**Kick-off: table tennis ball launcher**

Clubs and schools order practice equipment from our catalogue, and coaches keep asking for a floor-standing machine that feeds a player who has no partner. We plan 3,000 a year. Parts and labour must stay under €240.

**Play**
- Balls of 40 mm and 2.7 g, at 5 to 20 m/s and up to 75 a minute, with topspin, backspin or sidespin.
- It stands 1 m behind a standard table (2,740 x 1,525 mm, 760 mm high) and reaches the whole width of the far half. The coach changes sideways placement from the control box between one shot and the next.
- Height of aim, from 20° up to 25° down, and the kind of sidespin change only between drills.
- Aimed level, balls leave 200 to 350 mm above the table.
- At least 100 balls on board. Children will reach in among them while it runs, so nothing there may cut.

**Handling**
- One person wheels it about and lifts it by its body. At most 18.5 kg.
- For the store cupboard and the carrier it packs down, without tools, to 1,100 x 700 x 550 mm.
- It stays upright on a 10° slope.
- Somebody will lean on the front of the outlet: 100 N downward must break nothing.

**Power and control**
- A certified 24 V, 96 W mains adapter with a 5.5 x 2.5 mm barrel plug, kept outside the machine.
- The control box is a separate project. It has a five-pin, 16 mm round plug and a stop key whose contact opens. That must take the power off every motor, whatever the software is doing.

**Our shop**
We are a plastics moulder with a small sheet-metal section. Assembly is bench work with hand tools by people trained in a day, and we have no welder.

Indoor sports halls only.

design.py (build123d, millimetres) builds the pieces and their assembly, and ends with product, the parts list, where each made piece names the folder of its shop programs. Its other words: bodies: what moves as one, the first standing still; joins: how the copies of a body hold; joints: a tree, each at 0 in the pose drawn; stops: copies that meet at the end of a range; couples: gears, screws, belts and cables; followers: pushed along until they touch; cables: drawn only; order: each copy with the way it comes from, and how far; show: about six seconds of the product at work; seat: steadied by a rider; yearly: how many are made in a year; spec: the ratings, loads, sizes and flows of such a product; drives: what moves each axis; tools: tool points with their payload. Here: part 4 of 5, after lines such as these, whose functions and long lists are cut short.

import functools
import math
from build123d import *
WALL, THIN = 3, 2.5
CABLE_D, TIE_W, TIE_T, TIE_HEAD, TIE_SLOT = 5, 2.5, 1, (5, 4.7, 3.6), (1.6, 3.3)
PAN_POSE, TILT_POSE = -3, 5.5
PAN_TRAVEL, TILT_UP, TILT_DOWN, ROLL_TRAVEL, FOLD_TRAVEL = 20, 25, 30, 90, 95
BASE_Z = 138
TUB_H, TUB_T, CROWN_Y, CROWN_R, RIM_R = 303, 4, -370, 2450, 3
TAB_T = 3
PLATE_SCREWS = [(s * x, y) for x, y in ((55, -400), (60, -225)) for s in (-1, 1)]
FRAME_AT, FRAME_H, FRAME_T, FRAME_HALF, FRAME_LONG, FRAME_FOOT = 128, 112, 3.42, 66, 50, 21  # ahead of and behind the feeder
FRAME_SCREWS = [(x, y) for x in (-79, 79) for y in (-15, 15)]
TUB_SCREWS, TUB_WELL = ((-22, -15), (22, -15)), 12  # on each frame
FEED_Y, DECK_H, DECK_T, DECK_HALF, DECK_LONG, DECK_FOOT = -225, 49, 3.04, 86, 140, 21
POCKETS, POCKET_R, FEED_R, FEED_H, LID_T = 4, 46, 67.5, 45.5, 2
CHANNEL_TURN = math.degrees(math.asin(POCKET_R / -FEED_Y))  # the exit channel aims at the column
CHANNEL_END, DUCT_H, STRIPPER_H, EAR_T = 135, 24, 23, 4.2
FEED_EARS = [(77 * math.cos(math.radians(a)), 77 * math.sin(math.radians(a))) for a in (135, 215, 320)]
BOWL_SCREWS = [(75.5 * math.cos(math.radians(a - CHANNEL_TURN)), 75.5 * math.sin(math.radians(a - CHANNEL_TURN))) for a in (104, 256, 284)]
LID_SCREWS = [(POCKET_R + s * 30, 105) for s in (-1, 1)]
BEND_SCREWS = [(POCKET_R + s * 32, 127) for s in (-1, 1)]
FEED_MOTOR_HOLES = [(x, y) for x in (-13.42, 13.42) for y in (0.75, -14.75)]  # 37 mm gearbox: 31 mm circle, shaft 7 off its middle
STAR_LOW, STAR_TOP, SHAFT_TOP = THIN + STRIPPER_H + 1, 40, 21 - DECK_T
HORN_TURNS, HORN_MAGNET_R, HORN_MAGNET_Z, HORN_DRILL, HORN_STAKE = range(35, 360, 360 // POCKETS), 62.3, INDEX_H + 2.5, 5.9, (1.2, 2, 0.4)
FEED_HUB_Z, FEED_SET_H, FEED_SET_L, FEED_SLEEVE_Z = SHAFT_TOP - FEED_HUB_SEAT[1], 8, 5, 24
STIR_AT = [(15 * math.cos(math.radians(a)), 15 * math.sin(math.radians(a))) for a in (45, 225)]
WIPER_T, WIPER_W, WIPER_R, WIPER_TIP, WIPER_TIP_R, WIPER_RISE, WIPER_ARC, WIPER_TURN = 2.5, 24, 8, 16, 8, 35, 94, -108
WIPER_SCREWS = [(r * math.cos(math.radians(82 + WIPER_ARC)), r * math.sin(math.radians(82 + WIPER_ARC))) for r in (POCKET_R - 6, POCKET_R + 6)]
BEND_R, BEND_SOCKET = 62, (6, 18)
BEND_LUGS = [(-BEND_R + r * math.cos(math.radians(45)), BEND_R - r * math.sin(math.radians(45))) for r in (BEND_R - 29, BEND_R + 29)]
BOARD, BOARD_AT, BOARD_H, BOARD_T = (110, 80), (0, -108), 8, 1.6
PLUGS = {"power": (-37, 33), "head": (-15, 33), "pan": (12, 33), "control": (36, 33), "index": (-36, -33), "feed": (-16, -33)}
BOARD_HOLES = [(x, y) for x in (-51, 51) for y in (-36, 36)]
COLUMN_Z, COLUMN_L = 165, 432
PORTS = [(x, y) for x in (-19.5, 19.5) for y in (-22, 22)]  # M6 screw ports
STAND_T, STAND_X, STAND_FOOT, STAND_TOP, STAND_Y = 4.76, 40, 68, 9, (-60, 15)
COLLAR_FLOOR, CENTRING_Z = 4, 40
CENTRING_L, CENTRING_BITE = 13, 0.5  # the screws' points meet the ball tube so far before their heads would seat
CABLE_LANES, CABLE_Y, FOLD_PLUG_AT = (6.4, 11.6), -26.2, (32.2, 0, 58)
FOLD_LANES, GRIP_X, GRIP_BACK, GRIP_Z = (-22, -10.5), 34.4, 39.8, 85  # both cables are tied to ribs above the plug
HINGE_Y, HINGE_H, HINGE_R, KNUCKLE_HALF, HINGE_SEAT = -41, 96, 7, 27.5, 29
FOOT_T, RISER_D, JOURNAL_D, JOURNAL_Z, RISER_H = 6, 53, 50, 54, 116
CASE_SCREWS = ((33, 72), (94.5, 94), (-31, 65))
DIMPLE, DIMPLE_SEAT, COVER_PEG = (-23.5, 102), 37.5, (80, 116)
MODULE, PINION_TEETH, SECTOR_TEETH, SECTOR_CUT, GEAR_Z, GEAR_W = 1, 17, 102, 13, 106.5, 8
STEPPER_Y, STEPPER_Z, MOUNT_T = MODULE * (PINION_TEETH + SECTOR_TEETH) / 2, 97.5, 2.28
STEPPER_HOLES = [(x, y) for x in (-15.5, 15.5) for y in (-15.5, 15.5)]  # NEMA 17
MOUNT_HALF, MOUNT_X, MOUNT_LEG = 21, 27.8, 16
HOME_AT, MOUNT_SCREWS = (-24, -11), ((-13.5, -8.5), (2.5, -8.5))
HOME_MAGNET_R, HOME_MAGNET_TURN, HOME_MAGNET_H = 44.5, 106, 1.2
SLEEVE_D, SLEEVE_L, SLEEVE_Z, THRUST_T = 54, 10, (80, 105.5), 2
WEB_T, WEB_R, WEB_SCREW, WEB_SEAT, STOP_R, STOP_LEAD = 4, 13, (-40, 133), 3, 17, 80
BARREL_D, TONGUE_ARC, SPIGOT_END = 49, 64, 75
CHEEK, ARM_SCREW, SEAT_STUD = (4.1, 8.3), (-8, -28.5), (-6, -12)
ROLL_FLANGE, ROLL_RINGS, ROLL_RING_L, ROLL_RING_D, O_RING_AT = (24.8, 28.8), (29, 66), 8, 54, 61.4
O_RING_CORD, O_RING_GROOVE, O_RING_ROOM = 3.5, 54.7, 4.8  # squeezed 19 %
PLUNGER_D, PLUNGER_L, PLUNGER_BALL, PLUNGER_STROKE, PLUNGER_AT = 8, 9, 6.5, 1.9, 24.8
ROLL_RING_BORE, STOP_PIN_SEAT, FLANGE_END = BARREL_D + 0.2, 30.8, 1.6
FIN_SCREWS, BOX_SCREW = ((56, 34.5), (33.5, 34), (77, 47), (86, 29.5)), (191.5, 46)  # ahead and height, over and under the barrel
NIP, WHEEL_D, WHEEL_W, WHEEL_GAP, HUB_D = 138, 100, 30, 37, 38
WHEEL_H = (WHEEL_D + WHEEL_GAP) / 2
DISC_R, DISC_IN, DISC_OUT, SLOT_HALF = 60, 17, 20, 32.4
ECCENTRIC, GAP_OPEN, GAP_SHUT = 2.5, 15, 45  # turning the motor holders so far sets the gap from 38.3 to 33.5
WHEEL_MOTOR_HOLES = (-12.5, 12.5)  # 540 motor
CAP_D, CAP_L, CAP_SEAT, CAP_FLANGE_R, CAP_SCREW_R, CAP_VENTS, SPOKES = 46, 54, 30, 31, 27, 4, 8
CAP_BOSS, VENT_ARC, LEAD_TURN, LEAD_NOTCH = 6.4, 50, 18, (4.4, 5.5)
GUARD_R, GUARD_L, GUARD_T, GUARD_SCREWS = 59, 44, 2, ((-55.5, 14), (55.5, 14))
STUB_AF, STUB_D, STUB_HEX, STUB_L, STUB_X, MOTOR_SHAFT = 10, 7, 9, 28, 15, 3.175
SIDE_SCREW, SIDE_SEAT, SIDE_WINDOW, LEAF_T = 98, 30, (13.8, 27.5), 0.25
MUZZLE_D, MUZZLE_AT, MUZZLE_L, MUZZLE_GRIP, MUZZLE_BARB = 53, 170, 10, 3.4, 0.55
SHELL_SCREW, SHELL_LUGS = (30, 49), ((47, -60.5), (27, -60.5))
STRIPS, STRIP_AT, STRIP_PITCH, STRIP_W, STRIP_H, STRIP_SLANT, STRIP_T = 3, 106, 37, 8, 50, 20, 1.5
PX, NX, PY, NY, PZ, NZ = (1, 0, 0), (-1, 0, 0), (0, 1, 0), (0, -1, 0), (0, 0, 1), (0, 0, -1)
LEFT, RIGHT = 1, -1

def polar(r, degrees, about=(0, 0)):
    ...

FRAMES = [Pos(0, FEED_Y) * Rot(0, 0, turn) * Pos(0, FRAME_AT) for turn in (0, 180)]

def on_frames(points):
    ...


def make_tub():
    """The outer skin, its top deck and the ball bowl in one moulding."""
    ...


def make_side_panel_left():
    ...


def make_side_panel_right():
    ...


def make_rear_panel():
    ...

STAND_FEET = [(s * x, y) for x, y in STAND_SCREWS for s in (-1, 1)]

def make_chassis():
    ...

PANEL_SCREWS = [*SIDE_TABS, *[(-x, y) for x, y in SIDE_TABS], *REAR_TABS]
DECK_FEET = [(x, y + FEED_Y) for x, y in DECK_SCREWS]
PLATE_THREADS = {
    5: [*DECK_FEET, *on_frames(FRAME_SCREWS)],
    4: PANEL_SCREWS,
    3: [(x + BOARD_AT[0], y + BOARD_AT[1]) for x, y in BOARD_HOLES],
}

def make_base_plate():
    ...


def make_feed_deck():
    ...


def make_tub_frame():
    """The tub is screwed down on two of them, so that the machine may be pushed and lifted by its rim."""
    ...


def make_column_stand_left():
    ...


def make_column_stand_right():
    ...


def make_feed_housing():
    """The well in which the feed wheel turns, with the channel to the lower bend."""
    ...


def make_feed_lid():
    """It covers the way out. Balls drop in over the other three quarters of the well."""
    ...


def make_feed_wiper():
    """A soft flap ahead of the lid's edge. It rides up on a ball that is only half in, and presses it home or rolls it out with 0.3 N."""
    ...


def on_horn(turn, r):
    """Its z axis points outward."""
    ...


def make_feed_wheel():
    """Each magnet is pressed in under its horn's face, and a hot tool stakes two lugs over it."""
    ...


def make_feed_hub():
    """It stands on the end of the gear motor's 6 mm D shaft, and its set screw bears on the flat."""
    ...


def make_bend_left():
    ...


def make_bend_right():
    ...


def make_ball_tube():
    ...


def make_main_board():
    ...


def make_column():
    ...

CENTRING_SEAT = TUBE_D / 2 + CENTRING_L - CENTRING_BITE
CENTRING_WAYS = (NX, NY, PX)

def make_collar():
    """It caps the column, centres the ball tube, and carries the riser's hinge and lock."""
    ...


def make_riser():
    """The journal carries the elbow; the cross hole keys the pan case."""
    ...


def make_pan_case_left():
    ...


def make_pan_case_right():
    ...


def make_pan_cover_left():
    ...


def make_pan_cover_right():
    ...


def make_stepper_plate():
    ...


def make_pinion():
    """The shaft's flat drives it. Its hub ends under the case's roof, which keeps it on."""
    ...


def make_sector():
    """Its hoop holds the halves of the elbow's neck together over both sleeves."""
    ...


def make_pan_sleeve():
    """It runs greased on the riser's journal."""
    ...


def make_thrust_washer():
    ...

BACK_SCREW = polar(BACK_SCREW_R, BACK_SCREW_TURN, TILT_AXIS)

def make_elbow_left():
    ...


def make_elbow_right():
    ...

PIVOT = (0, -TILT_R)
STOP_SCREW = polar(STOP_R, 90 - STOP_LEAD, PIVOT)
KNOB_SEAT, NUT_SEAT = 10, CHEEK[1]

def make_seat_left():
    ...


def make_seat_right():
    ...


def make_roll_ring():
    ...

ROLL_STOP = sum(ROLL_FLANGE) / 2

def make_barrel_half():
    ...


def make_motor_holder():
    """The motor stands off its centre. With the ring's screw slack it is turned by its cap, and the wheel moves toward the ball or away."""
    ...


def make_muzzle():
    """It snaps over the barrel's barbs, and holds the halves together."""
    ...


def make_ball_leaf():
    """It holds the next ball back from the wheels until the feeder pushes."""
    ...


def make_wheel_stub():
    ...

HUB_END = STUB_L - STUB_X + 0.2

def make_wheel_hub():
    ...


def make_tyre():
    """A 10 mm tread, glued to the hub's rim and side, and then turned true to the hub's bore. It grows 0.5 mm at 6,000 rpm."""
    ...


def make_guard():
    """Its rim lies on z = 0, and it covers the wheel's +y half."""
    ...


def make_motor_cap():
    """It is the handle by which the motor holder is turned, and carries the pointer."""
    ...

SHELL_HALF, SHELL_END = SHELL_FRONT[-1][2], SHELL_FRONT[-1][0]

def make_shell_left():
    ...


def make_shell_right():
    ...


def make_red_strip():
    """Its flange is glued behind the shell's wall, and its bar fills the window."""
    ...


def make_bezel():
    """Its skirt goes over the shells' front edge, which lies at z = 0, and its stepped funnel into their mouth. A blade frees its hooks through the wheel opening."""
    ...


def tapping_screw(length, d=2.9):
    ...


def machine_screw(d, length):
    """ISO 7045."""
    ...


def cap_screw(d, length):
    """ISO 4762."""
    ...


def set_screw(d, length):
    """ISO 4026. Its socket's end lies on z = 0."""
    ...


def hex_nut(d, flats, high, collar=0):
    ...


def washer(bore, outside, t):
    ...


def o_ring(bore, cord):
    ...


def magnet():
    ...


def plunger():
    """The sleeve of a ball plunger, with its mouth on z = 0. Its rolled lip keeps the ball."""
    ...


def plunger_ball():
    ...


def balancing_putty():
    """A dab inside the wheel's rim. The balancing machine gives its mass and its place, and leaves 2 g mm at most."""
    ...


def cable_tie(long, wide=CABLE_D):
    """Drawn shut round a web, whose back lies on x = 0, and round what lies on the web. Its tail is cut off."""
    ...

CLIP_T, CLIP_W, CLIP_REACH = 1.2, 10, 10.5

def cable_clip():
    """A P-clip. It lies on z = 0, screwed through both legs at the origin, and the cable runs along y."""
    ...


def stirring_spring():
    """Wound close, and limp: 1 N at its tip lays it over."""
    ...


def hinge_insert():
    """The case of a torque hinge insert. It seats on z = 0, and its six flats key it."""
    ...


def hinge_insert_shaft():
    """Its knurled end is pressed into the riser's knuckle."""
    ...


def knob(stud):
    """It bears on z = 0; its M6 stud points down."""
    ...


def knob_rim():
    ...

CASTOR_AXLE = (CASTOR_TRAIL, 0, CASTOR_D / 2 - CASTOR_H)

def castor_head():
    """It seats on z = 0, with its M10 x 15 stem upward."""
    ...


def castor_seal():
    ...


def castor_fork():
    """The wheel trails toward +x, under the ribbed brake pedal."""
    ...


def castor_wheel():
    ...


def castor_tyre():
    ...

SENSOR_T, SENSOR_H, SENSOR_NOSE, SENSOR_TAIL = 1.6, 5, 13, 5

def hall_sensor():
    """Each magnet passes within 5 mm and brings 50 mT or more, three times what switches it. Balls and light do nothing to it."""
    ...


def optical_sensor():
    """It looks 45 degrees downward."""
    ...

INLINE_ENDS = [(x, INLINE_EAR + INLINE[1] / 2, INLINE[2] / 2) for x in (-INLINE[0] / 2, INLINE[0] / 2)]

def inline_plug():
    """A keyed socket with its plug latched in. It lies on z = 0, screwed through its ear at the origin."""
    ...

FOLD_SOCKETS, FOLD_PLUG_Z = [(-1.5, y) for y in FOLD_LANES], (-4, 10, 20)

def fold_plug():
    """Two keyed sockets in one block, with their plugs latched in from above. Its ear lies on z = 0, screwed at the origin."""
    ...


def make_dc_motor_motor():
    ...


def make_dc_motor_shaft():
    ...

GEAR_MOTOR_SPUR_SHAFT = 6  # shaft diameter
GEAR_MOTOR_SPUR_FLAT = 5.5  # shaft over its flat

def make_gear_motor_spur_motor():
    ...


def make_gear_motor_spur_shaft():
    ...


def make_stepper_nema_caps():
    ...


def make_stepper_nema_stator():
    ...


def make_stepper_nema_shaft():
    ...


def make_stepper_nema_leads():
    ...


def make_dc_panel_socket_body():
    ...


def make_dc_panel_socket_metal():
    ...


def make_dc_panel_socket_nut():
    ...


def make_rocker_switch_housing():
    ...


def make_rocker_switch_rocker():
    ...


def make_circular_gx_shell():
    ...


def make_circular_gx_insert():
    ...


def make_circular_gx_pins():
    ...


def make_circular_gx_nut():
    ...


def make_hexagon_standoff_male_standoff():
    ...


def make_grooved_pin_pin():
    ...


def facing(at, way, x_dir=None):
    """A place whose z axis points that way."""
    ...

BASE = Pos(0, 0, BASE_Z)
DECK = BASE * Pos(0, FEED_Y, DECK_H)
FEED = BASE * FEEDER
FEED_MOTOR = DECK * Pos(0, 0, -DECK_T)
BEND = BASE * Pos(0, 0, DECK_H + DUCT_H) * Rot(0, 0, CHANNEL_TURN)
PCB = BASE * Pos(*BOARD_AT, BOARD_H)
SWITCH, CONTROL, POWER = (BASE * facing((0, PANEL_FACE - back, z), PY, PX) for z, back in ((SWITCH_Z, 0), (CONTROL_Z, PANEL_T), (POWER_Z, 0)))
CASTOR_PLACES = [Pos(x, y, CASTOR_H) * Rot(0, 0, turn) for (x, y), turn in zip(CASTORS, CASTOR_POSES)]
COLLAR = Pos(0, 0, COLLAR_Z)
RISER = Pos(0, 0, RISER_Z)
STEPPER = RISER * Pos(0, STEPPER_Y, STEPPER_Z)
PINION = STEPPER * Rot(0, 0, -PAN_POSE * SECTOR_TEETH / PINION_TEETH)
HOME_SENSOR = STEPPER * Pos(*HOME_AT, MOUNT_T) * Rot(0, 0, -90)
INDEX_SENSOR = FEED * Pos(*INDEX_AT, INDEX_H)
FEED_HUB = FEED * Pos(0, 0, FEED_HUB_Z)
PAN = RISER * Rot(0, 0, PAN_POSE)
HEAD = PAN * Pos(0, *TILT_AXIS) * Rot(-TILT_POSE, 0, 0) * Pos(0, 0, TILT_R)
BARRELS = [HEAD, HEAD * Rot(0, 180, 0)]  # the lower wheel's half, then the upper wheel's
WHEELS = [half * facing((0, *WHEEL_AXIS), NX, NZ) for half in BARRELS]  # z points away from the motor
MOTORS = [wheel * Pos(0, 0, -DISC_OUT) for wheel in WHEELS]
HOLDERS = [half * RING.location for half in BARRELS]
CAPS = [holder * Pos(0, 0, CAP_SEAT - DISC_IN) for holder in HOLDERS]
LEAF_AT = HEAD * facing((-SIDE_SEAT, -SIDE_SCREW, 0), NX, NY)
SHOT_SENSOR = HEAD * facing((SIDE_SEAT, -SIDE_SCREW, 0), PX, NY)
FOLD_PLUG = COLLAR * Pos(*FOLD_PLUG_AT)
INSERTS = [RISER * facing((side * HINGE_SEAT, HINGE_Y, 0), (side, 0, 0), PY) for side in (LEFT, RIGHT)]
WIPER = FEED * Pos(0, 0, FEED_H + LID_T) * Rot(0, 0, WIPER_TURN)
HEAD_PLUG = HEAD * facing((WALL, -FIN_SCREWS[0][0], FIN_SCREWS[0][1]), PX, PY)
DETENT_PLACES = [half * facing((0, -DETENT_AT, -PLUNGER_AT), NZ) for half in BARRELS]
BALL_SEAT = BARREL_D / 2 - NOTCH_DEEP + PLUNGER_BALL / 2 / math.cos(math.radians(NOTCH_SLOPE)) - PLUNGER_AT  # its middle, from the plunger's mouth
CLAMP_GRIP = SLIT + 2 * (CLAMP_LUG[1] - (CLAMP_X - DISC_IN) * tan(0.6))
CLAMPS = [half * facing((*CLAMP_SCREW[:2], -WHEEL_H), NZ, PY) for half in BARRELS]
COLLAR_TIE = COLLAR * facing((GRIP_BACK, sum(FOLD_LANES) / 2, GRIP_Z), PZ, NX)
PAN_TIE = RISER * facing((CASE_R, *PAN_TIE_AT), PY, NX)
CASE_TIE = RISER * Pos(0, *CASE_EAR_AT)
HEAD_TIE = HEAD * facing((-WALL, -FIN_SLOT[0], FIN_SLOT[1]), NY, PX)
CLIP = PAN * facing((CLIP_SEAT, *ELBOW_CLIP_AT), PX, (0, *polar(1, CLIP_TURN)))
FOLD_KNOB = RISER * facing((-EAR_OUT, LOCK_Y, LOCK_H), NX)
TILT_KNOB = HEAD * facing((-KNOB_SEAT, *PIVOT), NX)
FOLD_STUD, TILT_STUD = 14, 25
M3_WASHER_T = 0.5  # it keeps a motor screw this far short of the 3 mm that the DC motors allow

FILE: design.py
TUBE_Z = BASE_Z + DECK_H + DUCT_H + BEND_R + BEND_SOCKET[0]
STRIP_PLACES = [HEAD * facing((side * (SHELL_HALF - THIN), -STRIP_AT - k * STRIP_PITCH, 0), (-side, 0, 0), PY) * Rot(0, 0, side * STRIP_SLANT)
    for side in (LEFT, RIGHT) for k in range(STRIPS)]

if __name__ == "__main__":
    short_tapper, tapper, long_tapper = tapping_screw(6.5), tapping_screw(9.5), tapping_screw(13)
    m3x6, m4x8, m6x20, m3_washer = machine_screw(3, 6), machine_screw(4, 8), cap_screw(6, 20), washer(3.2, 7, M3_WASHER_T)
    m5x10, frame, finger, insert, insert_shaft = cap_screw(5, 10), make_tub_frame(), stirring_spring(), hinge_insert(), hinge_insert_shaft()
    barrel_half, sleeve, roll_ring, red_strip = make_barrel_half(), make_pan_sleeve(), make_roll_ring(), make_red_strip()
    stub, hub, tyre, guard, cap, motor, motor_shaft = make_wheel_stub(), make_wheel_hub(), make_tyre(), make_guard(), make_motor_cap(), make_dc_motor_motor(), make_dc_motor_shaft()
    holder, detent, detent_ball, disc_magnet, short_tie = make_motor_holder(), plunger(), plunger_ball(), magnet(), cable_tie(THIN + CABLE_D)
    sensor, inline, rim, spacer = hall_sensor(), inline_plug(), knob_rim(), make_hexagon_standoff_male_standoff()
    head, seal, fork, roller, tread = castor_head(), castor_seal(), castor_fork(), castor_wheel(), castor_tyre()
    assembly = Compound(children=[
        BASE * make_chassis(),  # Chassis-1
        *[at * head for at in CASTOR_PLACES],  # Castor head
        *[at * seal for at in CASTOR_PLACES],  # Castor seal
        *[at * fork for at in CASTOR_PLACES],  # Castor fork
        *[at * roller for at in CASTOR_PLACES],  # Castor wheel
        *[at * tread for at in CASTOR_PLACES],  # Castor tyre
        BASE * make_base_plate(),  # Base plate-1
        *[BASE * Pos(*p) * cap_screw(5, 12) for p in PLATE_SCREWS],  # Plate screw
        *[BASE * Pos(*p) * spacer for p in PLATE_THREADS[3]],  # Standoff
        PCB * make_main_board(),  # Main board-1
        *[PCB * Pos(*p, BOARD_T) * m3x6 for p in BOARD_HOLES],  # Board screw
        DECK * make_feed_deck(),  # Feed deck-1
        *[BASE * Pos(*p, DECK_T) * m5x10 for p in DECK_FEET],  # Deck screw
        FEED_MOTOR * make_gear_motor_spur_motor(),  # Feed motor-1
        FEED_MOTOR * Rot(0, 0, CHANNEL_TURN) * make_gear_motor_spur_shaft(),  # Feed motor shaft-1
        *[DECK * Pos(*p) * m3_washer for p in FEED_MOTOR_HOLES],  # Feed motor washer
        *[DECK * Pos(*p, M3_WASHER_T) * m3x6 for p in FEED_MOTOR_HOLES],  # Feed motor screw
        FEED * make_feed_housing(),  # Feed housing-1
        *[FEED * Pos(*p, EAR_T) * m3_washer for p in FEED_EARS],  # Housing washer
        *[FEED * Pos(*p, EAR_T + M3_WASHER_T) * machine_screw(3, 8) for p in FEED_EARS],  # Housing screw
        FEED_HUB * make_feed_hub(),  # Feed hub-1
        FEED_HUB * facing((0, GEAR_MOTOR_SPUR_FLAT - GEAR_MOTOR_SPUR_SHAFT / 2 + FEED_SET_L, FEED_SET_H), PY) * set_screw(4, FEED_SET_L),  # Feed set screw-1
        FEED * make_feed_wheel(),  # Feed wheel-1
        FEED * Pos(0, 0, STAR_TOP) * washer(4.3, 9, 0.8),  # Feed wheel washer-1
        FEED * Pos(0, 0, STAR_TOP + 0.8) * m4x8,  # Feed wheel screw-1
        *[FEED * on_horn(turn, HORN_MAGNET_R).location * disc_magnet for turn in HORN_TURNS],  # Index magnet
        *[FEED * Pos(*p, STAR_TOP) * finger for p in STIR_AT],  # Stirring spring
        INDEX_SENSOR * sensor,  # Index sensor-1
        INDEX_SENSOR * Pos(0, 0, SENSOR_T) * tapper,  # Index sensor screw-1
        FEED * Pos(0, 0, FEED_H) * make_feed_lid(),  # Feed lid-1
        WIPER * make_feed_wiper(),  # Feed wiper-1
        *[WIPER * Pos(*p, WIPER_T) * m3_washer for p in WIPER_SCREWS],  # Wiper washer
        *[WIPER * facing((*p, -LID_T), NZ) * machine_screw(3, 10) for p in WIPER_SCREWS],  # Wiper screw
        *[WIPER * Pos(*p, WIPER_T + M3_WASHER_T) * hex_nut(3, 5.5, 2.4, collar=1.6) for p in WIPER_SCREWS],  # Wiper nut
        *[FEED * Pos(*p, FEED_H + LID_T) * tapper for p in LID_SCREWS],  # Lid screw
        BEND * make_bend_left(),  # Bend left-1
        BEND * make_bend_right(),  # Bend right-1
        *[BEND * facing((-WALL, *p), NX) * tapper for p in BEND_LUGS],  # Bend screw
        *[FEED * Pos(*p, DUCT_H + WALL) * tapper for p in BEND_SCREWS],  # Bend foot screw
        Pos(0, 0, TUBE_Z) * make_ball_tube(),  # Ball tube-1
        BASE * make_column_stand_left(),  # Column stand left-1
        BASE * make_column_stand_right(),  # Column stand right-1
        *[BASE * Pos(*p, STAND_T) * m6x20 for p in STAND_FEET],  # Stand screw
        BASE * Pos(0, 0, COLUMN_Z) * make_column(),  # Column-1
        *[BASE * facing((*p, COLUMN_Z - STAND_T), NZ) * m6x20 for p in PORTS],  # Column screw
        BASE * make_side_panel_left(),  # Side panel left-1
        BASE * make_side_panel_right(),  # Side panel right-1
        BASE * make_rear_panel(),  # Rear panel-1
        *[BASE * Pos(*p, TAB_T) * m4x8 for p in PANEL_SCREWS],  # Panel screw
        SWITCH * make_rocker_switch_housing(),  # Main switch-1
        SWITCH * make_rocker_switch_rocker(),  # Switch rocker-1
        CONTROL * make_circular_gx_shell(),  # Control socket-1
        CONTROL * make_circular_gx_insert(),  # Control socket insert-1
        CONTROL * make_circular_gx_pins(),  # Control socket pins-1
        CONTROL * make_circular_gx_nut(),  # Control socket nut-1
        POWER * make_dc_panel_socket_body(),  # Power socket-1
        POWER * make_dc_panel_socket_metal(),  # Power socket contacts-1
        POWER * make_dc_panel_socket_nut(),  # Power socket nut-1
        *[BASE * at * Pos(0, 0, FRAME_H) * frame for at in FRAMES],  # Tub frame
        *[BASE * Pos(*p, FRAME_T) * m5x10 for p in on_frames(FRAME_SCREWS)],  # Frame screw
        BASE * make_tub(),  # Tub-1
        *[BASE * Pos(*p, FRAME_H + WALL) * machine_screw(5, 8) for p in on_frames(TUB_SCREWS)],  # Tub screw
        *[FEED * Pos(*p, FEED_H + LID_T + TUB_T) * long_tapper for p in BOWL_SCREWS],  # Bowl screw
        COLLAR * make_collar(),  # Collar-1
        *[COLLAR * Pos(*p, COLLAR_FLOOR) * m6x20 for p in PORTS],  # Collar screw
        *[COLLAR * facing(Vector(way) * (CENTRING_SEAT + CENTRING_BITE) + (0, 0, CENTRING_Z), way) * tapping_screw(CENTRING_L, 3.5) for way in CENTRING_WAYS],  # Centring screw
        FOLD_PLUG * fold_plug(),  # Fold plug-1
        FOLD_PLUG * Pos(0, 0, SENSOR_T) * tapper,  # Fold plug screw-1
        COLLAR_TIE * cable_tie(GRIP_BACK - GRIP_X + CABLE_D, FOLD_LANES[1] - FOLD_LANES[0] + CABLE_D),  # Collar tie-1
        *[at * insert for at in INSERTS],  # Hinge insert
        *[at * insert_shaft for at in INSERTS],  # Hinge insert shaft
        RISER * make_riser(),  # Riser-1
        FOLD_KNOB * knob(FOLD_STUD),  # Fold knob-1
        FOLD_KNOB * rim,  # Fold knob rim-1
        RISER * make_pan_case_left(),  # Pan case left-1
        RISER * make_pan_case_right(),  # Pan case right-1
        *[RISER * facing((-WALL, *p), NX) * tapper for p in CASE_SCREWS],  # Case screw
        *[at * short_tie for at in (PAN_TIE, CASE_TIE)],  # Case tie
        RISER * make_pan_cover_left(),  # Pan cover left-1
        RISER * make_pan_cover_right(),  # Pan cover right-1
        *[RISER * facing((side * DIMPLE_SEAT, *DIMPLE), (side, 0, 0)) * tapper for side in (LEFT, RIGHT)],  # Cover screw
        STEPPER * make_stepper_nema_caps(),  # Pan motor-1
        STEPPER * make_stepper_nema_stator(),  # Pan motor stator-1
        STEPPER * make_stepper_nema_leads(),  # Pan motor leads-1
        PINION * make_stepper_nema_shaft(),  # Pan motor shaft-1
        STEPPER * make_stepper_plate(),  # Stepper plate-1
        *[STEPPER * facing((MOUNT_X + THIN, *p), PX) * m3x6 for p in MOUNT_SCREWS],  # Stepper plate screw
        *[STEPPER * Pos(*p, MOUNT_T) * m3x6 for p in STEPPER_HOLES],  # Pan motor screw
        HOME_SENSOR * sensor,  # Home sensor-1
        HOME_SENSOR * Pos(0, 0, SENSOR_T) * machine_screw(3, 5),  # Home sensor screw-1
        PINION * Pos(0, 0, GEAR_Z - STEPPER_Z) * make_pinion(),  # Pinion-1
        PAN * Pos(0, 0, GEAR_Z) * make_sector(),  # Sector-1
        PAN * Pos(*polar(HOME_MAGNET_R, HOME_MAGNET_TURN), GEAR_Z + HOME_MAGNET_H) * disc_magnet,  # Home magnet-1
        *[PAN * Pos(0, 0, z) * sleeve for z in SLEEVE_Z],  # Pan sleeve
        PAN * Pos(0, 0, RISER_H) * make_thrust_washer(),  # Thrust washer-1
        PAN * make_elbow_left(),  # Elbow left-1
        PAN * make_elbow_right(),  # Elbow right-1
        *[PAN * facing((-WEB_SEAT, *p), NX) * tapper for p in (WEB_SCREW, BACK_SCREW)],  # Elbow screw
        CLIP * cable_clip(),  # Cable clip-1
        CLIP * Pos(0, 0, 2 * CLIP_T) * m3_washer,  # Clip washer-1
        CLIP * Pos(0, 0, 2 * CLIP_T + M3_WASHER_T) * tapper,  # Clip screw-1
        HEAD * make_seat_left(),  # Seat left-1
        HEAD * make_seat_right(),  # Seat right-1
        HEAD * facing((-CHEEK[1], *ARM_SCREW), NX) * tapping_screw(16),  # Seat screw-1
        HEAD * facing((-CHEEK[1], *STOP_SCREW), NX) * tapping_screw(19, 3.5),  # Tilt stop screw-1
        HEAD * facing((NUT_SEAT, *PIVOT), PX, PY) * hex_nut(6, 10, 5.2),  # Tilt nut-1
        TILT_KNOB * knob(TILT_STUD),  # Tilt knob-1
        TILT_KNOB * rim,  # Tilt knob rim-1
        *[HEAD * facing((0, -s, 0), NY) * roll_ring for s in ROLL_RINGS],  # Roll ring
        HEAD * facing((0, -O_RING_AT, 0), NY) * o_ring(BARREL_D, O_RING_CORD),  # Friction ring-1
        *[at * barrel_half for at in BARRELS],  # Barrel half
        *[at * detent for at in DETENT_PLACES],  # Roll plunger
        *[at * Pos(0, 0, BALL_SEAT) * detent_ball for at in DETENT_PLACES],  # Roll plunger ball
        HEAD_TIE * cable_tie(2 * WALL + CABLE_D),  # Head tie-1
        HEAD_PLUG * inline,  # Head plug-1
        HEAD_PLUG * Pos(0, 0, SENSOR_T) * long_tapper,  # Head plug screw-1
        *[at * facing((WALL, -s, h), PX) * tapper for at in BARRELS for s, h in (*FIN_SCREWS, BOX_SCREW)][1:],  # Barrel screw
        HEAD * facing((STOP_PIN_SEAT, -ROLL_STOP, 0), PX) * make_grooved_pin_pin(),  # Roll stop pin-1
        HEAD * facing((0, -MUZZLE_AT, 0), NY) * make_muzzle(),  # Muzzle-1
        LEAF_AT * make_ball_leaf(),  # Ball leaf-1
        LEAF_AT * Pos(0, 0, LEAF_T) * short_tapper,  # Leaf screw-1
        SHOT_SENSOR * optical_sensor(),  # Shot sensor-1
        SHOT_SENSOR * Pos(0, 0, SENSOR_T) * tapper,  # Shot sensor screw-1
        *[at * holder for at in HOLDERS],  # Motor holder
        *[at * Pos(0, 0, CLAMP_GRIP / 2) * cap_screw(4, 16) for at in CLAMPS],  # Clamp screw
        *[at * Pos(0, 0, -CLAMP_GRIP / 2) * Rot(180, 0, 0) * hex_nut(4, 7, 3.2) for at in CLAMPS],  # Clamp nut
        *[at * motor for at in MOTORS],  # Wheel motor
        *[at * motor_shaft for at in MOTORS],  # Wheel motor shaft
        *[at * Pos(x, 0, DISC_OUT - DISC_IN) * m3_washer for at in MOTORS for x in WHEEL_MOTOR_HOLES],  # Wheel motor washer
        *[at * Pos(x, 0, DISC_OUT - DISC_IN + M3_WASHER_T) * m3x6 for at in MOTORS for x in WHEEL_MOTOR_HOLES],  # Wheel motor screw
        *[at * Pos(0, 0, -STUB_X) * stub for at in WHEELS],  # Wheel stub
        *[at * hub for at in WHEELS],  # Wheel hub
        *[at * tyre for at in WHEELS],  # Tyre
        *[at * balancing_putty() for at in WHEELS],  # Balancing putty
        *[at * Pos(0, 0, HUB_END) * washer(4.3, 9, 0.8) for at in WHEELS],  # Wheel washer
        *[at * Pos(0, 0, HUB_END + 0.8) * m4x8 for at in WHEELS],  # Wheel screw
        *[at * Pos(0, 0, -DISC_IN) * Rot(0, 0, -90) * guard for at in WHEELS],  # Guard
        *[at * facing((DISC_OUT, y - NIP, -z - WHEEL_H), PX) * tapper for at in BARRELS for y, z in GUARD_SCREWS],  # Guard screw
        *[at * cap for at in CAPS],  # Motor cap
        *[at * Pos(*polar(CAP_SCREW_R, a), THIN) * tapper for at in CAPS for a in range(0, 360, 90)],  # Cap screw
        HEAD * make_shell_left(),  # Shell left-1
        HEAD * make_shell_right(),  # Shell right-1
        *[HEAD * facing((-WALL, -s, h), NX) * tapper for s, h in (SHELL_SCREW, *SHELL_LUGS)],  # Shell screw
        *[at * red_strip for at in STRIP_PLACES],  # Red strip
        HEAD * facing((0, -SHELL_END, 0), NY, PX) * make_bezel(),  # Bezel-1
    ])


# ================================================================ The product
def spot(frame, *point):
    return [round(v, 2) for v in (frame * Pos(*point)).position]


def way_of(frame, way):
    return [round(v, 4) for v in (frame * Pos(*way)).position - frame.position]


def copies(name, count):
    return [f"{name}-{k + 1}" for k in range(count)]


def one(*names):
    return [f"{name}-1" for name in names]


def made(material, finish, *names):
    return {name: {"folder": name.lower().replace(" ", "_"), "material": material, "finish": finish} for name in names}


def standard(size, *names, finish="zinc steel"):
    return {name: {"bought": size, "finish": finish} for name in names}


def unit(name, parts):
    """A bought unit: {piece: (material, finish, grams, threads...)}."""
    return {piece: {"bought": name, "material": material, "finish": finish, "grams": grams, **({"threads": threads} if threads else {})}
        for piece, (material, finish, grams, *threads) in parts.items()}


def thread(male, d, pitch, z0, z1, x=0, y=0):
    return {"male": male, "d": d, "pitch": pitch, "from": [x, y, z0], "to": [x, y, z1]}


def hinge(name, on, moves, frame, at, axis, **more):
    return {"name": name, "type": "hinge", "on": on, "moves": moves, "at": spot(frame, *at), "axis": way_of(frame, axis), **more}


def put(names, way=None, travel=30, frame=Location(), **more):
    return {"put": [names] if isinstance(names, str) else names, **({"from": way_of(frame, way), "travel": travel} if way else {}), **more}


def group(name, *steps):
    return {"group": name, "steps": list(steps)}


def cable(d, *legs):
    """Each leg is a body, a frame, and points in that frame."""
    points = [(body, Vector(spot(frame, *p))) for body, frame, *run in legs for p in run]
    ways = [(points[min(k + 1, len(points) - 1)][1] - p).normalized() if k == 0 else (p - points[k - 1][1]).normalized() if k == len(points) - 1
            else ((points[k + 1][1] - p).normalized() + (p - points[k - 1][1]).normalized()).normalized() for k, (_, p) in enumerate(points)]
    return {"d": d, "finish": "black rubber", "through": [[body, list(p), [round(v, 3) for v in way]] for (body, p), way in zip(points, ways)]}


def from_plug(name, aside=0):
    x, y = PLUGS[name]
    return "base", PCB, (x + aside, y, 14), (x + aside, y, BOARD_T)

def up_the_column(plug, k):
    """From the board round the lower bend, up between the ball tube and the column's front, and through the collar's floor to the fold plug."""
    (*_, top, pad), x, lane = from_plug(plug), 6 * k - 3, CABLE_LANES[k]
    sweep = ((8.5, -27.6, 18), (17, -28.4, 30), (27, -24.5, 42)) if k == 0 else ((14, -24, 17), (21, -18.5, 29), (28, -12.5, 42))
    return [
        ("base", PCB, pad, top),
        ("base", BASE, (x - 22, -56, 42), (x - 26, -44, 85), (x - 9, -34, 130), (x, -27, 160), (x, CABLE_Y, 185), (lane, CABLE_Y, COLUMN_Z + 150)),
        ("base", COLLAR, (lane, CABLE_Y, -20), (lane, CABLE_Y, 4), *sweep),
        ("base", FOLD_PLUG, (*FOLD_SOCKETS[k], FOLD_PLUG_Z[0])),
    ]


def from_fold_plug(k):
    """Out of its plug and through the collar's tie."""
    x, y = FOLD_SOCKETS[k]
    return "base", COLLAR, (FOLD_PLUG_AT[0] + x, y, FOLD_PLUG_AT[2] + FOLD_PLUG_Z[2]), (GRIP_X - CABLE_D / 2, y, GRIP_Z)


def into_motor(k, side):
    """Through the cap's notch, along the can, and onto one terminal."""
    run = [(*polar(r, LEAD_TURN + side * math.degrees(0.9 / r)), z) for r, z in ((27, 3.6), (22, 4), (18.7, 7), (18, 12), (18, 37), (16, 43))]
    return GAP_NAMES[k], CAPS[k], *run, (8, 2.5 + 7 * side, 45), (1.5 - ECCENTRIC, 11.8 * side, 45)


HEAD_LEADS, HEAD_FEED = (("head", HEAD_PLUG, end) for end in INLINE_ENDS)
PAN_LEADS, IN_TIE = ("riser", RISER, (3, 28.6, 62.9)), (THIN + CABLE_D / 2, 0, 0)
GLOSS, MATT, SILVER = "#0c0c0e plastic", "#1b1b1d plastic", "#b9bbbf paint"
LOCKED = [*[(screw, "Feed motor-1") for screw in copies("Feed motor screw", 4)], *[(screw, "Pan motor-1") for screw in copies("Pan motor screw", 4)],
          *[(screw, f"Wheel motor-{k // 2 + 1}") for k, screw in enumerate(copies("Wheel motor screw", 4))], *zip(copies("Wheel screw", 2), copies("Wheel stub", 2)),
          *[(screw, "Feed hub-1") for screw in one("Feed set screw", "Feed wheel screw")]]
KNOB_OUT = -360 * (FOLD_STUD + 1)
WHEEL_NAMES, GAP_NAMES, DETENT_NAMES = (("lower " + name, "upper " + name) for name in ("wheel", "gap", "detent"))
BALL_TRAVEL = [PLUNGER_BALL / 2 - PLUNGER_STROKE - BALL_SEAT, PLUNGER_BALL / 2 - BALL_SEAT]
CASTOR_PARTS = ("Castor head", "Castor seal", "Castor fork", "Castor wheel", "Castor tyre")


def share(k, name, count):
    """The copies that belong to one of the two wheels."""
    return copies(name, 2 * count)[k * count:(k + 1) * count]


def wheel_steps(k):
    """Holder, motor, wheel, guard and cap on one half of the barrel."""
    at, n = BARRELS[k], k + 1
    return [
        put(f"Motor holder-{n}", NX, 55, at), put(f"Clamp nut-{n}", PX, 15, at), put(f"Clamp screw-{n}", NZ, 20, at),
        group(f"motor {n}", put([f"Wheel motor-{n}", f"Wheel motor shaft-{n}"]), put(f"Wheel stub-{n}", NX, 15, at)),
        put(f"@motor {n}", PX, 50, at), put(share(k, "Wheel motor washer", 2), NX, 10, at), put(share(k, "Wheel motor screw", 2), NX, 10, at),
        group(f"wheel {n}", put(f"Wheel hub-{n}"), put(f"Tyre-{n}", NX, 35, at), put(f"Balancing putty-{n}", PX, 15, at)),
        put(f"@wheel {n}", NX, 60, at), put(f"Wheel washer-{n}", NX, 10, at), put(f"Wheel screw-{n}", NX, 15, at),
        put(f"Guard-{n}", NX, 50, at), put(share(k, "Guard screw", 2), PX, 15, at),
        put(f"Motor cap-{n}", PX, 60, at), put(share(k, "Cap screw", 4), PX, 15, at),
    ]


product = {
    "name": "Table tennis ball launcher",
    "yearly": 3000,
    "pieces": {
        **made("aluminium A380", "#1a1a1c paint", "Chassis", "Riser"),
        **made("aluminium 6063-T6", "#1d1d20 paint", "Column"),
        **made("mild steel S235", "zinc steel", "Base plate", "Feed deck", "Tub frame", "Column stand left", "Column stand right", "Stepper plate"),
        **made("ABS", GLOSS, "Tub", "Side panel left", "Side panel right", "Rear panel", "Pan cover left", "Pan cover right"),
        **made("ABS", MATT, "Feed housing", "Bend left", "Bend right", "Pan case left", "Pan case right", "Motor cap"),
        **made("ABS", SILVER, "Shell left", "Shell right", "Bezel"),
        **made("ABS", "#e3261a plastic", "Red strip"),
        **made("PA6-GF30", GLOSS, "Collar"),
        **made("PA6-GF30", MATT, "Elbow left", "Elbow right", "Seat left", "Seat right", "Barrel half", "Motor holder"),
        **made("PA6", "#d8d8d4 plastic", "Sector", "Wheel hub"),
        **made("acetal (POM)", "white plastic", "Feed wheel", "Pinion", "Pan sleeve", "Thrust washer"),
        **made("PTFE", "white plastic", "Roll ring"),
        **made("PC", "clear", "Guard", "Muzzle"),
        **made("acrylic", "clear", "Feed lid"),
        **made("PVC", "black plastic", "Ball tube"),
        **made("foam", "#303032 rubber", "Tyre"),
        **made("TPU", "#303032 rubber", "Feed wiper"),
        **made("brass C360", "brass", "Wheel stub", "Feed hub"),
        **made("stainless spring steel 301", "stainless steel", "Ball leaf"),
        **made("FR4", "green plastic", "Main board"),
        **standard("ISO4762 M5x12", "Plate screw"),
        **standard("ISO4762 M5x10", "Deck screw", "Frame screw"),
        **standard("ISO7045 M5x8", "Tub screw", finish="blackened steel"),
        **standard("ISO4762 M6x20", "Stand screw", "Column screw", "Collar screw"),
        **standard("ISO7045 M3x6", "Board screw", "Feed motor screw", "Pan motor screw", "Wheel motor screw", "Stepper plate screw"),
        **standard("ISO7045 M3x5", "Home sensor screw"),
        **standard("ISO7045 M3x8", "Housing screw"),
        **standard("ISO7045 M3x10", "Wiper screw"),
        **standard("ISO7045 M4x8", "Panel screw", "Wheel screw", "Feed wheel screw"),
        **standard("ISO4762 M4x16", "Clamp screw"),
        **standard("ISO4026 M4x5", "Feed set screw", finish="blackened steel"),
        **standard("TAPPING 2.9x6.5", "Leaf screw"),
        **standard("TAPPING 2.9x9.5", "Lid screw", "Bend screw", "Bend foot screw", "Cover screw",
            "Index sensor screw", "Shot sensor screw", "Fold plug screw", "Guard screw", "Case screw", "Cap screw"),
        **standard("TAPPING 2.9x9.5", "Elbow screw", "Clip screw", "Barrel screw", "Shell screw", finish="blackened steel"),
        **standard("TAPPING 2.9x13", "Bowl screw", "Head plug screw", finish="blackened steel"),
        **standard("TAPPING 2.9x16", "Seat screw", finish="blackened steel"),
        **standard("TAPPING 3.5x19", "Tilt stop screw", finish="blackened steel"),
        **standard("TAPPING 3.5x13", "Centring screw"),
        **standard("ISO10511 M3", "Wiper nut"),
        **standard("ISO4032 M4", "Clamp nut"),
        **standard("ISO4032 M6", "Tilt nut"),
        **standard("ISO7089 M4", "Wheel washer", "Feed wheel washer"),
        **unit("grooved pin 3 x 6, round head, steel, ISO 8746", {"Roll stop pin": ("mild steel", "zinc steel", 0.5)}),
        **standard("ISO7089 M3", "Feed motor washer", "Housing washer", "Wheel motor washer", "Wiper washer", "Clip washer"),
        **standard("ORING 49x3.5", "Friction ring", finish="black rubber"),
        **standard("MAGNET 6x3", "Index magnet", "Home magnet", finish="nickel"),
        **unit("smooth ball plunger 8 x 9, ball 6.5, 8 to 18.5 N",
            {"Roll plunger": ("stainless steel 303", "stainless steel", 1.4), "Roll plunger ball": ("stainless steel 420", "stainless steel", 1.1)}),
        **{name: {"bought": "cable tie 2.5 x 100, nylon, 80 N", "material": "pa66", "finish": "black plastic", "grams": 0.2}
            for name in ("Collar tie", "Case tie", "Head tie")},
        **unit("nylon P-clip 5 mm, 10 wide, M4, black", {"Cable clip": ("pa6", "black plastic", 0.6)}),
        **unit("two-part epoxy balancing putty", {"Balancing putty": ("epoxy", "#3a5fa0 plastic", 0.06)}),
        **unit("close-wound coil spring 9 x 1.2 x 68, plain ends", {"Stirring spring": ("stainless steel 304", "stainless steel", 12)}),
        **unit("torque hinge insert 10 x 18, knurled shaft 6, 4 N m", {"Hinge insert": ("steel", "blackened steel", 5.7), "Hinge insert shaft": ("steel", "steel", 6.4)}),
        **unit("male-female hexagon standoff M3 x 8 + 6, 5.5 across flats, brass",
            {"Standoff": ("brass", "brass", 1.8, thread(True, 3, 0.5, -0.75, -6), thread(False, 3, 0.5, BOARD_H, 2))}),
        **unit("swivel castor 46 x 20, stem M10 x 15, brake, 40 kg", {
            "Castor head": ("steel", "#2f3636 paint", 37, thread(True, 10, 1.5, 0, 15)), "Castor seal": ("pa6", "#f0921e plastic", 3),
            "Castor fork": ("steel", "#2f3636 paint", 80),
            "Castor wheel": ("pa6", "#d9d9d9 plastic", 12), "Castor tyre": ("polyurethane", "#19191a plastic", 14)}),
        **unit("knob 32 mm with a bright rim, stud M6 x 14",
            {"Fold knob": ("pa6", MATT, 16, thread(True, 6, 1, 0, -FOLD_STUD)), "Fold knob rim": ("aluminium", "chrome", 3)}),
        **unit("knob 32 mm with a bright rim, stud M6 x 25",
            {"Tilt knob": ("pa6", MATT, 18, thread(True, 6, 1, 0, -TILT_STUD)), "Tilt knob rim": ("aluminium", "chrome", 3)}),
        **unit("540 can motor, brushed, 24 V, 6500 rpm, with a through shaft", {
            "Wheel motor": ("steel", "zinc steel", 155.3, *[thread(False, 3, 0.5, 0, -3, x) for x in WHEEL_MOTOR_HOLES]),
            "Wheel motor shaft": ("steel", "steel", 4.1)}),
        **unit("gear motor 37 mm, 24 V, 35 rpm, 0.7 N m", {
            "Feed motor": ("steel", "zinc steel", 163, *[thread(False, 3, 0.5, 0, -3, *p) for p in FEED_MOTOR_HOLES]), "Feed motor shaft": ("steel", "steel", 7)}),
        **unit("NEMA stepper motor 17, 42 x 40, D shaft 5, 0.42 N m", {
            "Pan motor": ("die-cast aluminium", "aluminium", 53.2, *[thread(False, 3, 0.5, 0, -4.5, *p) for p in STEPPER_HOLES]),
            "Pan motor stator": ("laminated steel", "black paint", 222.6),
            "Pan motor shaft": ("stainless steel 303", "ground steel", 4.1), "Pan motor leads": ("copper wire in pvc", "red plastic", 0.23)}),
        **unit("flanged Hall switch 5 V 5 mA, open collector, on at 15 mT of either pole, senses at its nose", {"Index sensor": ("pa66", "black plastic", 1)}),
        **unit("flanged Hall switch 5 V 5 mA, open collector, on at 15 mT of either pole, senses at its top", {"Home sensor": ("pa66", "black plastic", 1)}),
        **unit("reflective infrared sensor 5 V 20 mA, angled", {"Shot sensor": ("pc", "black plastic", 1)}),
        **unit("in-line connector pair, keyed, 2 x 4 ways, 5 A", {"Head plug": ("pa66", "black plastic", 3)}),
        **unit("twin connector block with two keyed plugs of 2 x 4 ways, 3 A", {"Fold plug": ("pa66", "black plastic", 5)}),
        **unit("rectangular rocker switch 21 x 15, cut-out 19.2 x 13, 1-pole, 10 A",
            {"Main switch": ("pa66", "black plastic", 3), "Switch rocker": ("pa66", "red plastic", 1)}),
        **unit("DC barrel socket, panel 5.5 x 2.5, M12, 24 V 5 A", {
            "Power socket": ("pa6, glass-filled", "black plastic", 2, thread(True, 12, 1, -14, 0)),
            "Power socket contacts": ("brass, nickel-plated", "nickel", 0.55),
            "Power socket nut": ("brass, nickel-plated", "nickel", 2.1, thread(False, 12, 1, -6.39, -2.13))}),
        **unit("GX aviation connector, 16 mm panel socket, 5 pins, 125 V, 5 A", {
            "Control socket": ("zinc alloy, nickel plated", "nickel", 9.6, thread(True, 16, 1, 0, 11.5)),
            "Control socket insert": ("phenolic", "black plastic", 1.2),
            "Control socket pins": ("brass, silver plated", "brass", 1.3),
            "Control socket nut": ("brass, nickel plated", "nickel", 1.4, thread(False, 16, 1, 2, 4))}),
    },
    "bodies": {
        "base": one("Chassis"),
        **{f"castor {n}": [f"Castor fork-{n}"] for n in (1, 2, 3)},
        **{f"castor wheel {n}": [f"Castor wheel-{n}", f"Castor tyre-{n}"] for n in (1, 2, 3)},
        "rocker": one("Switch rocker"),
        "feed wheel": [*one("Feed motor shaft", "Feed hub", "Feed set screw", "Feed wheel", "Feed wheel washer", "Feed wheel screw"),
            *copies("Index magnet", POCKETS), *copies("Stirring spring", 2)],
        "riser": [*one("Riser", "Pan case left", "Pan case right", "Pan cover left", "Pan cover right", "Pan motor",
            "Pan motor stator", "Pan motor leads", "Stepper plate", "Home sensor", "Home sensor screw"), *copies("Hinge insert shaft", 2),
                  *copies("Case screw", 3), *copies("Case tie", 2), *copies("Cover screw", 2), *copies("Pan motor screw", 4), *copies("Stepper plate screw", 2)],
        "fold knob": one("Fold knob", "Fold knob rim"),
        "pinion": one("Pan motor shaft", "Pinion"),
        "elbow": [*one("Elbow left", "Elbow right", "Sector", "Home magnet", "Thrust washer", "Cable clip", "Clip washer", "Clip screw"),
            *copies("Elbow screw", 2), *copies("Pan sleeve", 2)],
        "seat": one("Seat left", "Seat right", "Seat screw", "Tilt stop screw", "Tilt nut", "Tilt knob", "Tilt knob rim", "Friction ring"),
        "head": [*one("Shell left", "Shell right", "Bezel", "Muzzle", "Roll stop pin", "Ball leaf", "Leaf screw", "Shot sensor",
            "Shot sensor screw", "Head plug", "Head plug screw", "Head tie"), *copies("Barrel screw", 9), *copies("Shell screw", 3),
                 *[copy for name in ("Barrel half", "Roll ring", "Roll plunger", "Clamp screw", "Clamp nut", "Guard") for copy in copies(name, 2)],
                 *copies("Guard screw", 4), *copies("Red strip", 2 * STRIPS)],
        **{name: [f"Roll plunger ball-{k + 1}"] for k, name in enumerate(DETENT_NAMES)},
        **{name: [*[f"{part}-{k + 1}" for part in ("Motor holder", "Wheel motor", "Motor cap")], *share(k, "Wheel motor washer", 2),
            *share(k, "Wheel motor screw", 2), *share(k, "Cap screw", 4)] for k, name in enumerate(GAP_NAMES)},
        **{name: [f"{part}-{k + 1}" for part in ("Wheel motor shaft", "Wheel stub", "Wheel hub", "Tyre", "Balancing putty", "Wheel washer", "Wheel screw")]
            for k, name in enumerate(WHEEL_NAMES)},
    },
    "joins": [
        ["Pinion-1", "Pan motor shaft-1", "press"], ["Home magnet-1", "Sector-1", "glue"],
        *[[name, "Feed wheel-1", "press"] for name in (*copies("Stirring spring", 2), *copies("Index magnet", POCKETS))],
        *[["Feed wheel-1", name, "stake"] for name in copies("Index magnet", POCKETS)],
        ["Collar tie-1", "Collar-1", "tie"], *[[name, "Pan case left-1", "tie"] for name in copies("Case tie", 2)], ["Head tie-1", "Barrel half-1", "tie"],
        *[[f"{part}-{n}", seat, "press"] for part, seat in (("Hinge insert", "Collar-1"), ("Hinge insert shaft", "Riser-1")) for n in (1, 2)],
        ["Sector-1", "Elbow left-1", "snap"], ["Sector-1", "Elbow right-1", "snap"], ["Roll stop pin-1", "Barrel half-1", "press"],
        ["Main switch-1", "Rear panel-1", "snap"],
        ["Control socket insert-1", "Control socket-1", "press"], ["Control socket pins-1", "Control socket insert-1", "press"],  # as its maker sells it
        # Screws that go into a motor, a wheel stub or the feed hub are set with removable thread lock.
        *[[screw, part, "glue"] for screw, part in LOCKED],
        *[["Muzzle-1", half, "snap"] for half in copies("Barrel half", 2)],
        *[[f"Wheel stub-{n}", f"Wheel motor shaft-{n}", "press"] for n in (1, 2)],
        *[[f"{part}-{n}", f"Wheel hub-{n}", "glue"] for part in ("Tyre", "Balancing putty") for n in (1, 2)],
        *[[strip_copy, "Shell left-1" if k < STRIPS else "Shell right-1", "glue"] for k, strip_copy in enumerate(copies("Red strip", 2 * STRIPS))],
        ["Bezel-1", "Shell left-1", "snap"], ["Bezel-1", "Shell right-1", "snap"],
    ],
    "joints": [
        hinge("feed", "base", "feed wheel", FEED, (0, 0, 0), PZ),
        # The knob's stud bolts it upright. With the knob out, the two inserts hold the top wherever it is left.
        hinge("fold knob", "riser", "fold knob", FOLD_KNOB, (0, 0, 0), NZ, type="screw", pitch=1, range=[KNOB_OUT, 0], comes_out=True),
        hinge("fold", "base", "riser", RISER, (0, HINGE_Y, 0), PX, range=[0, FOLD_TRAVEL], after={"fold knob": KNOB_OUT}, holds_by=one("Hinge insert", "Hinge insert shaft")),
        hinge("pan", "riser", "elbow", RISER, (0, 0, GEAR_Z), PZ, range=[-PAN_TRAVEL - PAN_POSE, PAN_TRAVEL - PAN_POSE]),
        hinge("pan motor", "riser", "pinion", STEPPER, (0, 0, 0), PZ),
        hinge("tilt", "elbow", "seat", HEAD, (0, *PIVOT), PX, range=[TILT_POSE - TILT_UP, TILT_POSE + TILT_DOWN], holds_by=one("Seat right", "Elbow right")),
        # The greased friction ring drags about 0.9 N m (0.4 at the least), and the plungers add 0.6 at every 45 degrees; panning a spinning wheel asks 0.18.
        hinge("roll", "seat", "head", HEAD, (0, -O_RING_AT, 0), NY, range=[-ROLL_TRAVEL, ROLL_TRAVEL], holds_by=one("Friction ring", "Barrel half")),
        *[hinge(name, "head", name, at, (0, 0, 0), PZ, type="slide", range=BALL_TRAVEL) for name, at in zip(DETENT_NAMES, DETENT_PLACES)],
        # Each motor holder is set with its ring's screw slack; the screw then draws the slit ring shut on it.
        *[hinge(name, "head", name, HOLDERS[k], (0, 0, 0), PZ, range=[-GAP_SHUT, GAP_OPEN], holds_by=[f"Barrel half-{k + 1}", f"Motor holder-{k + 1}"])
            for k, name in enumerate(GAP_NAMES)],
        *[hinge(name, on, name, at, (0, 0, 0), NZ) for name, on, at in zip(WHEEL_NAMES, GAP_NAMES, WHEELS)],
        *[hinge(f"castor {k + 1}", "base", f"castor {k + 1}", at, (0, 0, 0), PZ) for k, at in enumerate(CASTOR_PLACES)],
        *[hinge(f"castor wheel {k + 1}", f"castor {k + 1}", f"castor wheel {k + 1}", at, CASTOR_AXLE, PY) for k, at in enumerate(CASTOR_PLACES)],
        hinge("switch", "base", "rocker", SWITCH, (0, 0, 1), PY, range=[0, 20]),
    ],
    "stops": [
        *[{"joint": "fold", "at": end, "between": one("Riser", "Collar")} for end in (0, FOLD_TRAVEL)],
        {"joint": "tilt", "at": TILT_POSE - TILT_UP, "between": one("Tilt stop screw", "Elbow left")},
        {"joint": "tilt", "at": TILT_POSE + TILT_DOWN, "between": one("Tilt stop screw", "Elbow left")},
        *[{"joint": "roll", "at": end, "between": one("Roll stop pin", "Seat right")} for end in (-ROLL_TRAVEL, ROLL_TRAVEL)],
        *[{"joint": name, "at": end, "between": [f"Motor holder-{k + 1}", f"Barrel half-{k + 1}"]} for k, name in enumerate(GAP_NAMES) for end in (-GAP_SHUT, GAP_OPEN)],
    ],
    "followers": [{"joint": name, "between": [f"Roll plunger ball-{k + 1}", "Seat left-1", "Seat right-1"], "toward": -1} for k, name in enumerate(DETENT_NAMES)],
    "couples": [{"follows": "pan motor", "drive": "pan", "ratio": -SECTOR_TEETH / PINION_TEETH, "between": one("Pinion", "Sector")}],
    "drives": [
        {"joint": "feed", "by": one("Feed motor", "Feed motor shaft"), "rated": 0.7, "peak": 1.15, "speed": 128},  # 85 balls a minute from four pockets
        {"joint": "pan", "by": one("Pan motor", "Pan motor shaft"), "rated": 1.1, "peak": 2.1, "speed": 160},  # six to one
        *[{"joint": name, "by": [f"Wheel motor-{k + 1}", f"Wheel motor shaft-{k + 1}"], "rated": 0.028, "peak": 0.029, "speed": 36000}
            for k, name in enumerate(WHEEL_NAMES)],  # 6000 rpm: 31 m/s at the tyre
    ],
    "tools": [{"on": "Muzzle-1", "at": spot(HEAD, 0, -MUZZLE_AT - MUZZLE_L, 0), "payload_kg": 0.0027}],
    # +24 V, 4 A: mains adapter > power socket > main switch > J1 > 4 A fuse in a holder. All drives at their limits together draw just under 4 A.
    # Motor bus, 24 V: from the fuse through the 10 A relay K1 to all four drivers. K1's coil returns through the control box's latching stop key
    # (normally closed; GX16 socket, J6): pressed or unplugged, it drops the bus onto a brake resistor, whatever the controller does.
    # +5 V, 0.5 A: step-down converter ahead of K1, for the controller, the sensors and the control box.
    # Wheel motors, limited to 1.4 A each: a DRV8871 each, J2, column cable, fold plug, head cable, head plug. Shot sensor: the same way.
    # Pan motor, 1.5 A a phase while it moves: DRV8825, J3, column cable, fold plug, pan cable. Home sensor (Hall switch): the same way.
    # Feed motor, limited to 0.58 A, which spares its gears in a jam: DRV8871, J4. Index sensor (Hall switch): J5. The board pulls both switches up with 10k.
    # The column cables go in with their plugs on, before the ball tube. Every cable that crosses a joint is gripped on both sides of it.
    # Fold: from the collar's tie to the case's ties the pan cable is 132 long and the head cable 152; folded, they need 115 and 137.
    # Pan: from the case's ear to the elbow's clip. Tilt and roll: a loop of 190 in the shell's tail, from the clip to the head's tie.
    "cables": [
        cable(2, ("base", POWER, (0, 0, -18), (0, 0, -24)), ("base", BASE, (10, 27, 62), (13, 27, 85), (7, 30, 100)), ("base", SWITCH, (7, 0, -19))),
        cable(2, ("base", SWITCH, (0, 0, -19), (-4, 0, -26)), ("base", BASE, (-16, 27, 80), (-26, 5, 40), (-35, -50, 32)), from_plug("power", -2)),
        cable(2, ("base", POWER, (0, -4, -18), (0, -4, -26)), ("base", BASE, (-18, 0, 32), (-31, -50, 30)), from_plug("power", 2)),
        cable(4, ("base", CONTROL, (0, 0, -12), (0, 0, -20)), ("base", BASE, (14, 18, 55), (27, -15, 38), (33, -52, 34)), from_plug("control")),
        *[cable(1.6, ("base", FEED_MOTOR, (x, -7, -61), (1.9 * x, -3, -59), (2 * x, 3, -45)), ("base", BASE, (1.6 * x, -205, 16), (x / 9 - 16, -165, 30)),
            from_plug("feed", x / 9)) for x in (-11, 11)],
        cable(2.5, ("base", INDEX_SENSOR, (-SENSOR_TAIL, 0, 0.8), (-12, 1, 0)),
            ("base", BASE, (-99, -232, 58), (-96, -175, 32), (-89, -150, 29), (-70, -141, 28)), from_plug("index")),
        cable(CABLE_D, *up_the_column("pan", 0)), cable(CABLE_D, *up_the_column("head", 1)),
        cable(CABLE_D, from_fold_plug(0), ("riser", RISER, (32, -25.5, -0.5), (31, -33.5, 7), (29, -42.5, 13.5), (26.5, -49, 21.5), (23, -50.5, 31.5), (21, -44.5, 40.5),
            (20.5, -34.5, 45), (22.5, -24, 47), (26, -14, 50), (29, -6, 57), (32, 3, 62)), ("riser", PAN_TIE, IN_TIE),
            ("riser", RISER, (31.5, 22, 63), (25.5, 28, 63), (17.5, 30, 63)), PAN_LEADS),
        cable(2, PAN_LEADS, ("riser", RISER, (-7, 30, 61), (-18, 33, 61), (-26, 41, 65), (-28, 43, 80), (-31, 38, 89), (-33, 35.5, 96), (-32.5, 36, 100.5)),
            ("riser", HOME_SENSOR, (10, -4.5, 2.5))),
        cable(CABLE_D, from_fold_plug(1), ("riser", RISER, (33, -10, 0), (36.5, -9.5, 10), (40, -11.5, 20.5), (40, -17.5, 29.5), (35.5, -25, 35.5), (27.5, -32.5, 37),
            (18, -37.5, 36), (7.5, -41.5, 36), (-2, -44, 40.5), (-7.5, -45, 49.5), (-7, -45, 60), (-2.5, -44.5, 70), (3, -43.5, 79.5)), ("riser", CASE_TIE, IN_TIE),
            ("riser", RISER, (8, -42.5, 103), (14.5, -40.5, 114), (23, -35.5, 123), (30.5, -27.5, 131), (35.5, -17.5, 138.5)),
            ("elbow", RISER, (38, -8, 147), (37.5, -1, 158.5), (34.5, 1.5, 171.5), (32, -1.5, 183.5)),
            ("elbow", CLIP, *[(-CLIP_REACH, y, CABLE_D / 2 + CLIP_T) for y in (-CLIP_W / 2, CLIP_W / 2)]),
            ("head", HEAD, (30.5, 25, 10), (30, 19, 20.5), (29, 15.5, 31.5), (25, 18.5, 42.5), (18.5, 25.5, 49), (10, 33.5, 51.5), (0, 39, 51), (-11.5, 39.5, 48.5),
                (-20.5, 33.5, 44), (-23.5, 23, 39.5), (-20, 12.5, 37), (-12.5, 3, 36.5), (-4.5, -5.5, 37), (2.5, -15, 38)),
            ("head", HEAD_TIE, (2 * WALL + CABLE_D / 2, 0, 0)), ("head", HEAD, (6, -35.5, 41.5)), HEAD_FEED),
        # The motors' leads have 25 to spare, for the turn of their holders.
        *[cable(1.6, HEAD_LEADS, ("head", HEAD, (11, -75, 43 + side), (19, -77 + side, 38), (25, -73 + side, 31.5), (30, -68.5 + side, 24), (33, -66.5 + side, 15),
            (34, -66.5 + side, -4), (33, -65.5 + side, -14), (27, -60 + side, -31), (22, -61 + side, -39), (20, -68, -46 - side), (21, -77, -48 - side),
            (24.5 + side, -86, -48.5), (28.5 + side, -94.5, -49.5), (32, -102.3, -54.5 + side)), into_motor(0, side)) for side in (-1, 1)],
        *[cable(1.6, HEAD_LEADS, ("head", HEAD, (6, -75.5, 49.5), (0, -77, 56.5 + side), (-9, -74, 59 + side), (-17.5, -70.5, 57.5 + side), (-26, -70.5, 53.5 + side),
            (-33.5, -75, 50 + side), (-37, -84, 49 - side), (-37, -93, 52 - side), (-34.5, -101, 56.5 - side)), into_motor(1, side)) for side in (-1, 1)],
        cable(2.5, HEAD_LEADS, ("head", HEAD, (9.5, -76, 40.5), (16.5, -79.5, 34.5), (24, -77, 29), (30, -72.5, 22.5), (34, -69.7, 14.5), (34, -71.5, 9), (33.5, -77, 7.5),
            (32, -85, 7.3)), ("head", SHOT_SENSOR, (-4, -4.5, 0.8))),
    ],
    "order": [
        put("Chassis-1"),
        *[put([f"{part}-{n}" for part in CASTOR_PARTS], NZ, 20) for n in (1, 2, 3)],
        put("Base plate-1", PZ), put(copies("Plate screw", 4), PZ),
        put(copies("Standoff", 4), PZ), put("Main board-1", PZ), put(copies("Board screw", 4), PZ),
        group("star", put("Feed wheel-1"), *[put(name, (*polar(1, turn), 0), 10, FEED) for name, turn in zip(copies("Index magnet", POCKETS), HORN_TURNS)]),
        group("feeder", put("Feed deck-1"), put(one("Feed motor", "Feed motor shaft"), NZ, 80),
            put(copies("Feed motor washer", 4), PZ), put(copies("Feed motor screw", 4), PZ),
              put("Feed hub-1", PZ), put("Feed set screw-1", PY, 10, FEED), put("Feed housing-1", PZ, 45), put(copies("Housing washer", 3), PZ), put(copies("Housing screw", 3), PZ),
              put("@star", PZ, 50), put("Feed wheel washer-1", PZ), put("Feed wheel screw-1", PZ),
              put(copies("Stirring spring", 2), PZ, 15), put("Index sensor-1", PZ), put("Index sensor screw-1", PZ)),
        put("@feeder", PZ, 50), put(copies("Deck screw", 4), PZ),
        group("bend", put("Bend left-1"), put("Bend right-1", NX, 30, BEND), put(copies("Bend screw", 2), NX, 15, BEND)),
        put("@bend", PZ, 60), put(copies("Bend foot screw", 2), PZ),
        group("lid", put("Feed lid-1"), put("Feed wiper-1", PZ), put(copies("Wiper washer", 2), PZ), put(copies("Wiper screw", 2), NZ), put(copies("Wiper nut", 2), PZ)),
        put("@lid", PZ, 70), put(copies("Lid screw", 2), PZ),
        put(copies("Tub frame", 2), PZ, 120), put(copies("Frame screw", 8), PZ),
        group("sockets", put("Rear panel-1"), put(one("Main switch", "Switch rocker"), PY),
            put(one("Control socket", "Control socket insert", "Control socket pins"), NY), put("Control socket nut-1", PY),
              put(one("Power socket", "Power socket contacts"), PY), put("Power socket nut-1", NY)),
        put("@sockets", PY, 50), put(copies("Panel screw", 8)[6:], PZ, 12),
        group("mast", put("Column-1"), put(one("Column stand left", "Column stand right"), NZ), put(copies("Column screw", 4), NZ)),
        put("@mast", PZ, 170), put(copies("Stand screw", 4), PZ),
        put("Side panel left-1", PX, 50), put("Side panel right-1", NX, 50), put(copies("Panel screw", 6), PZ, 12),
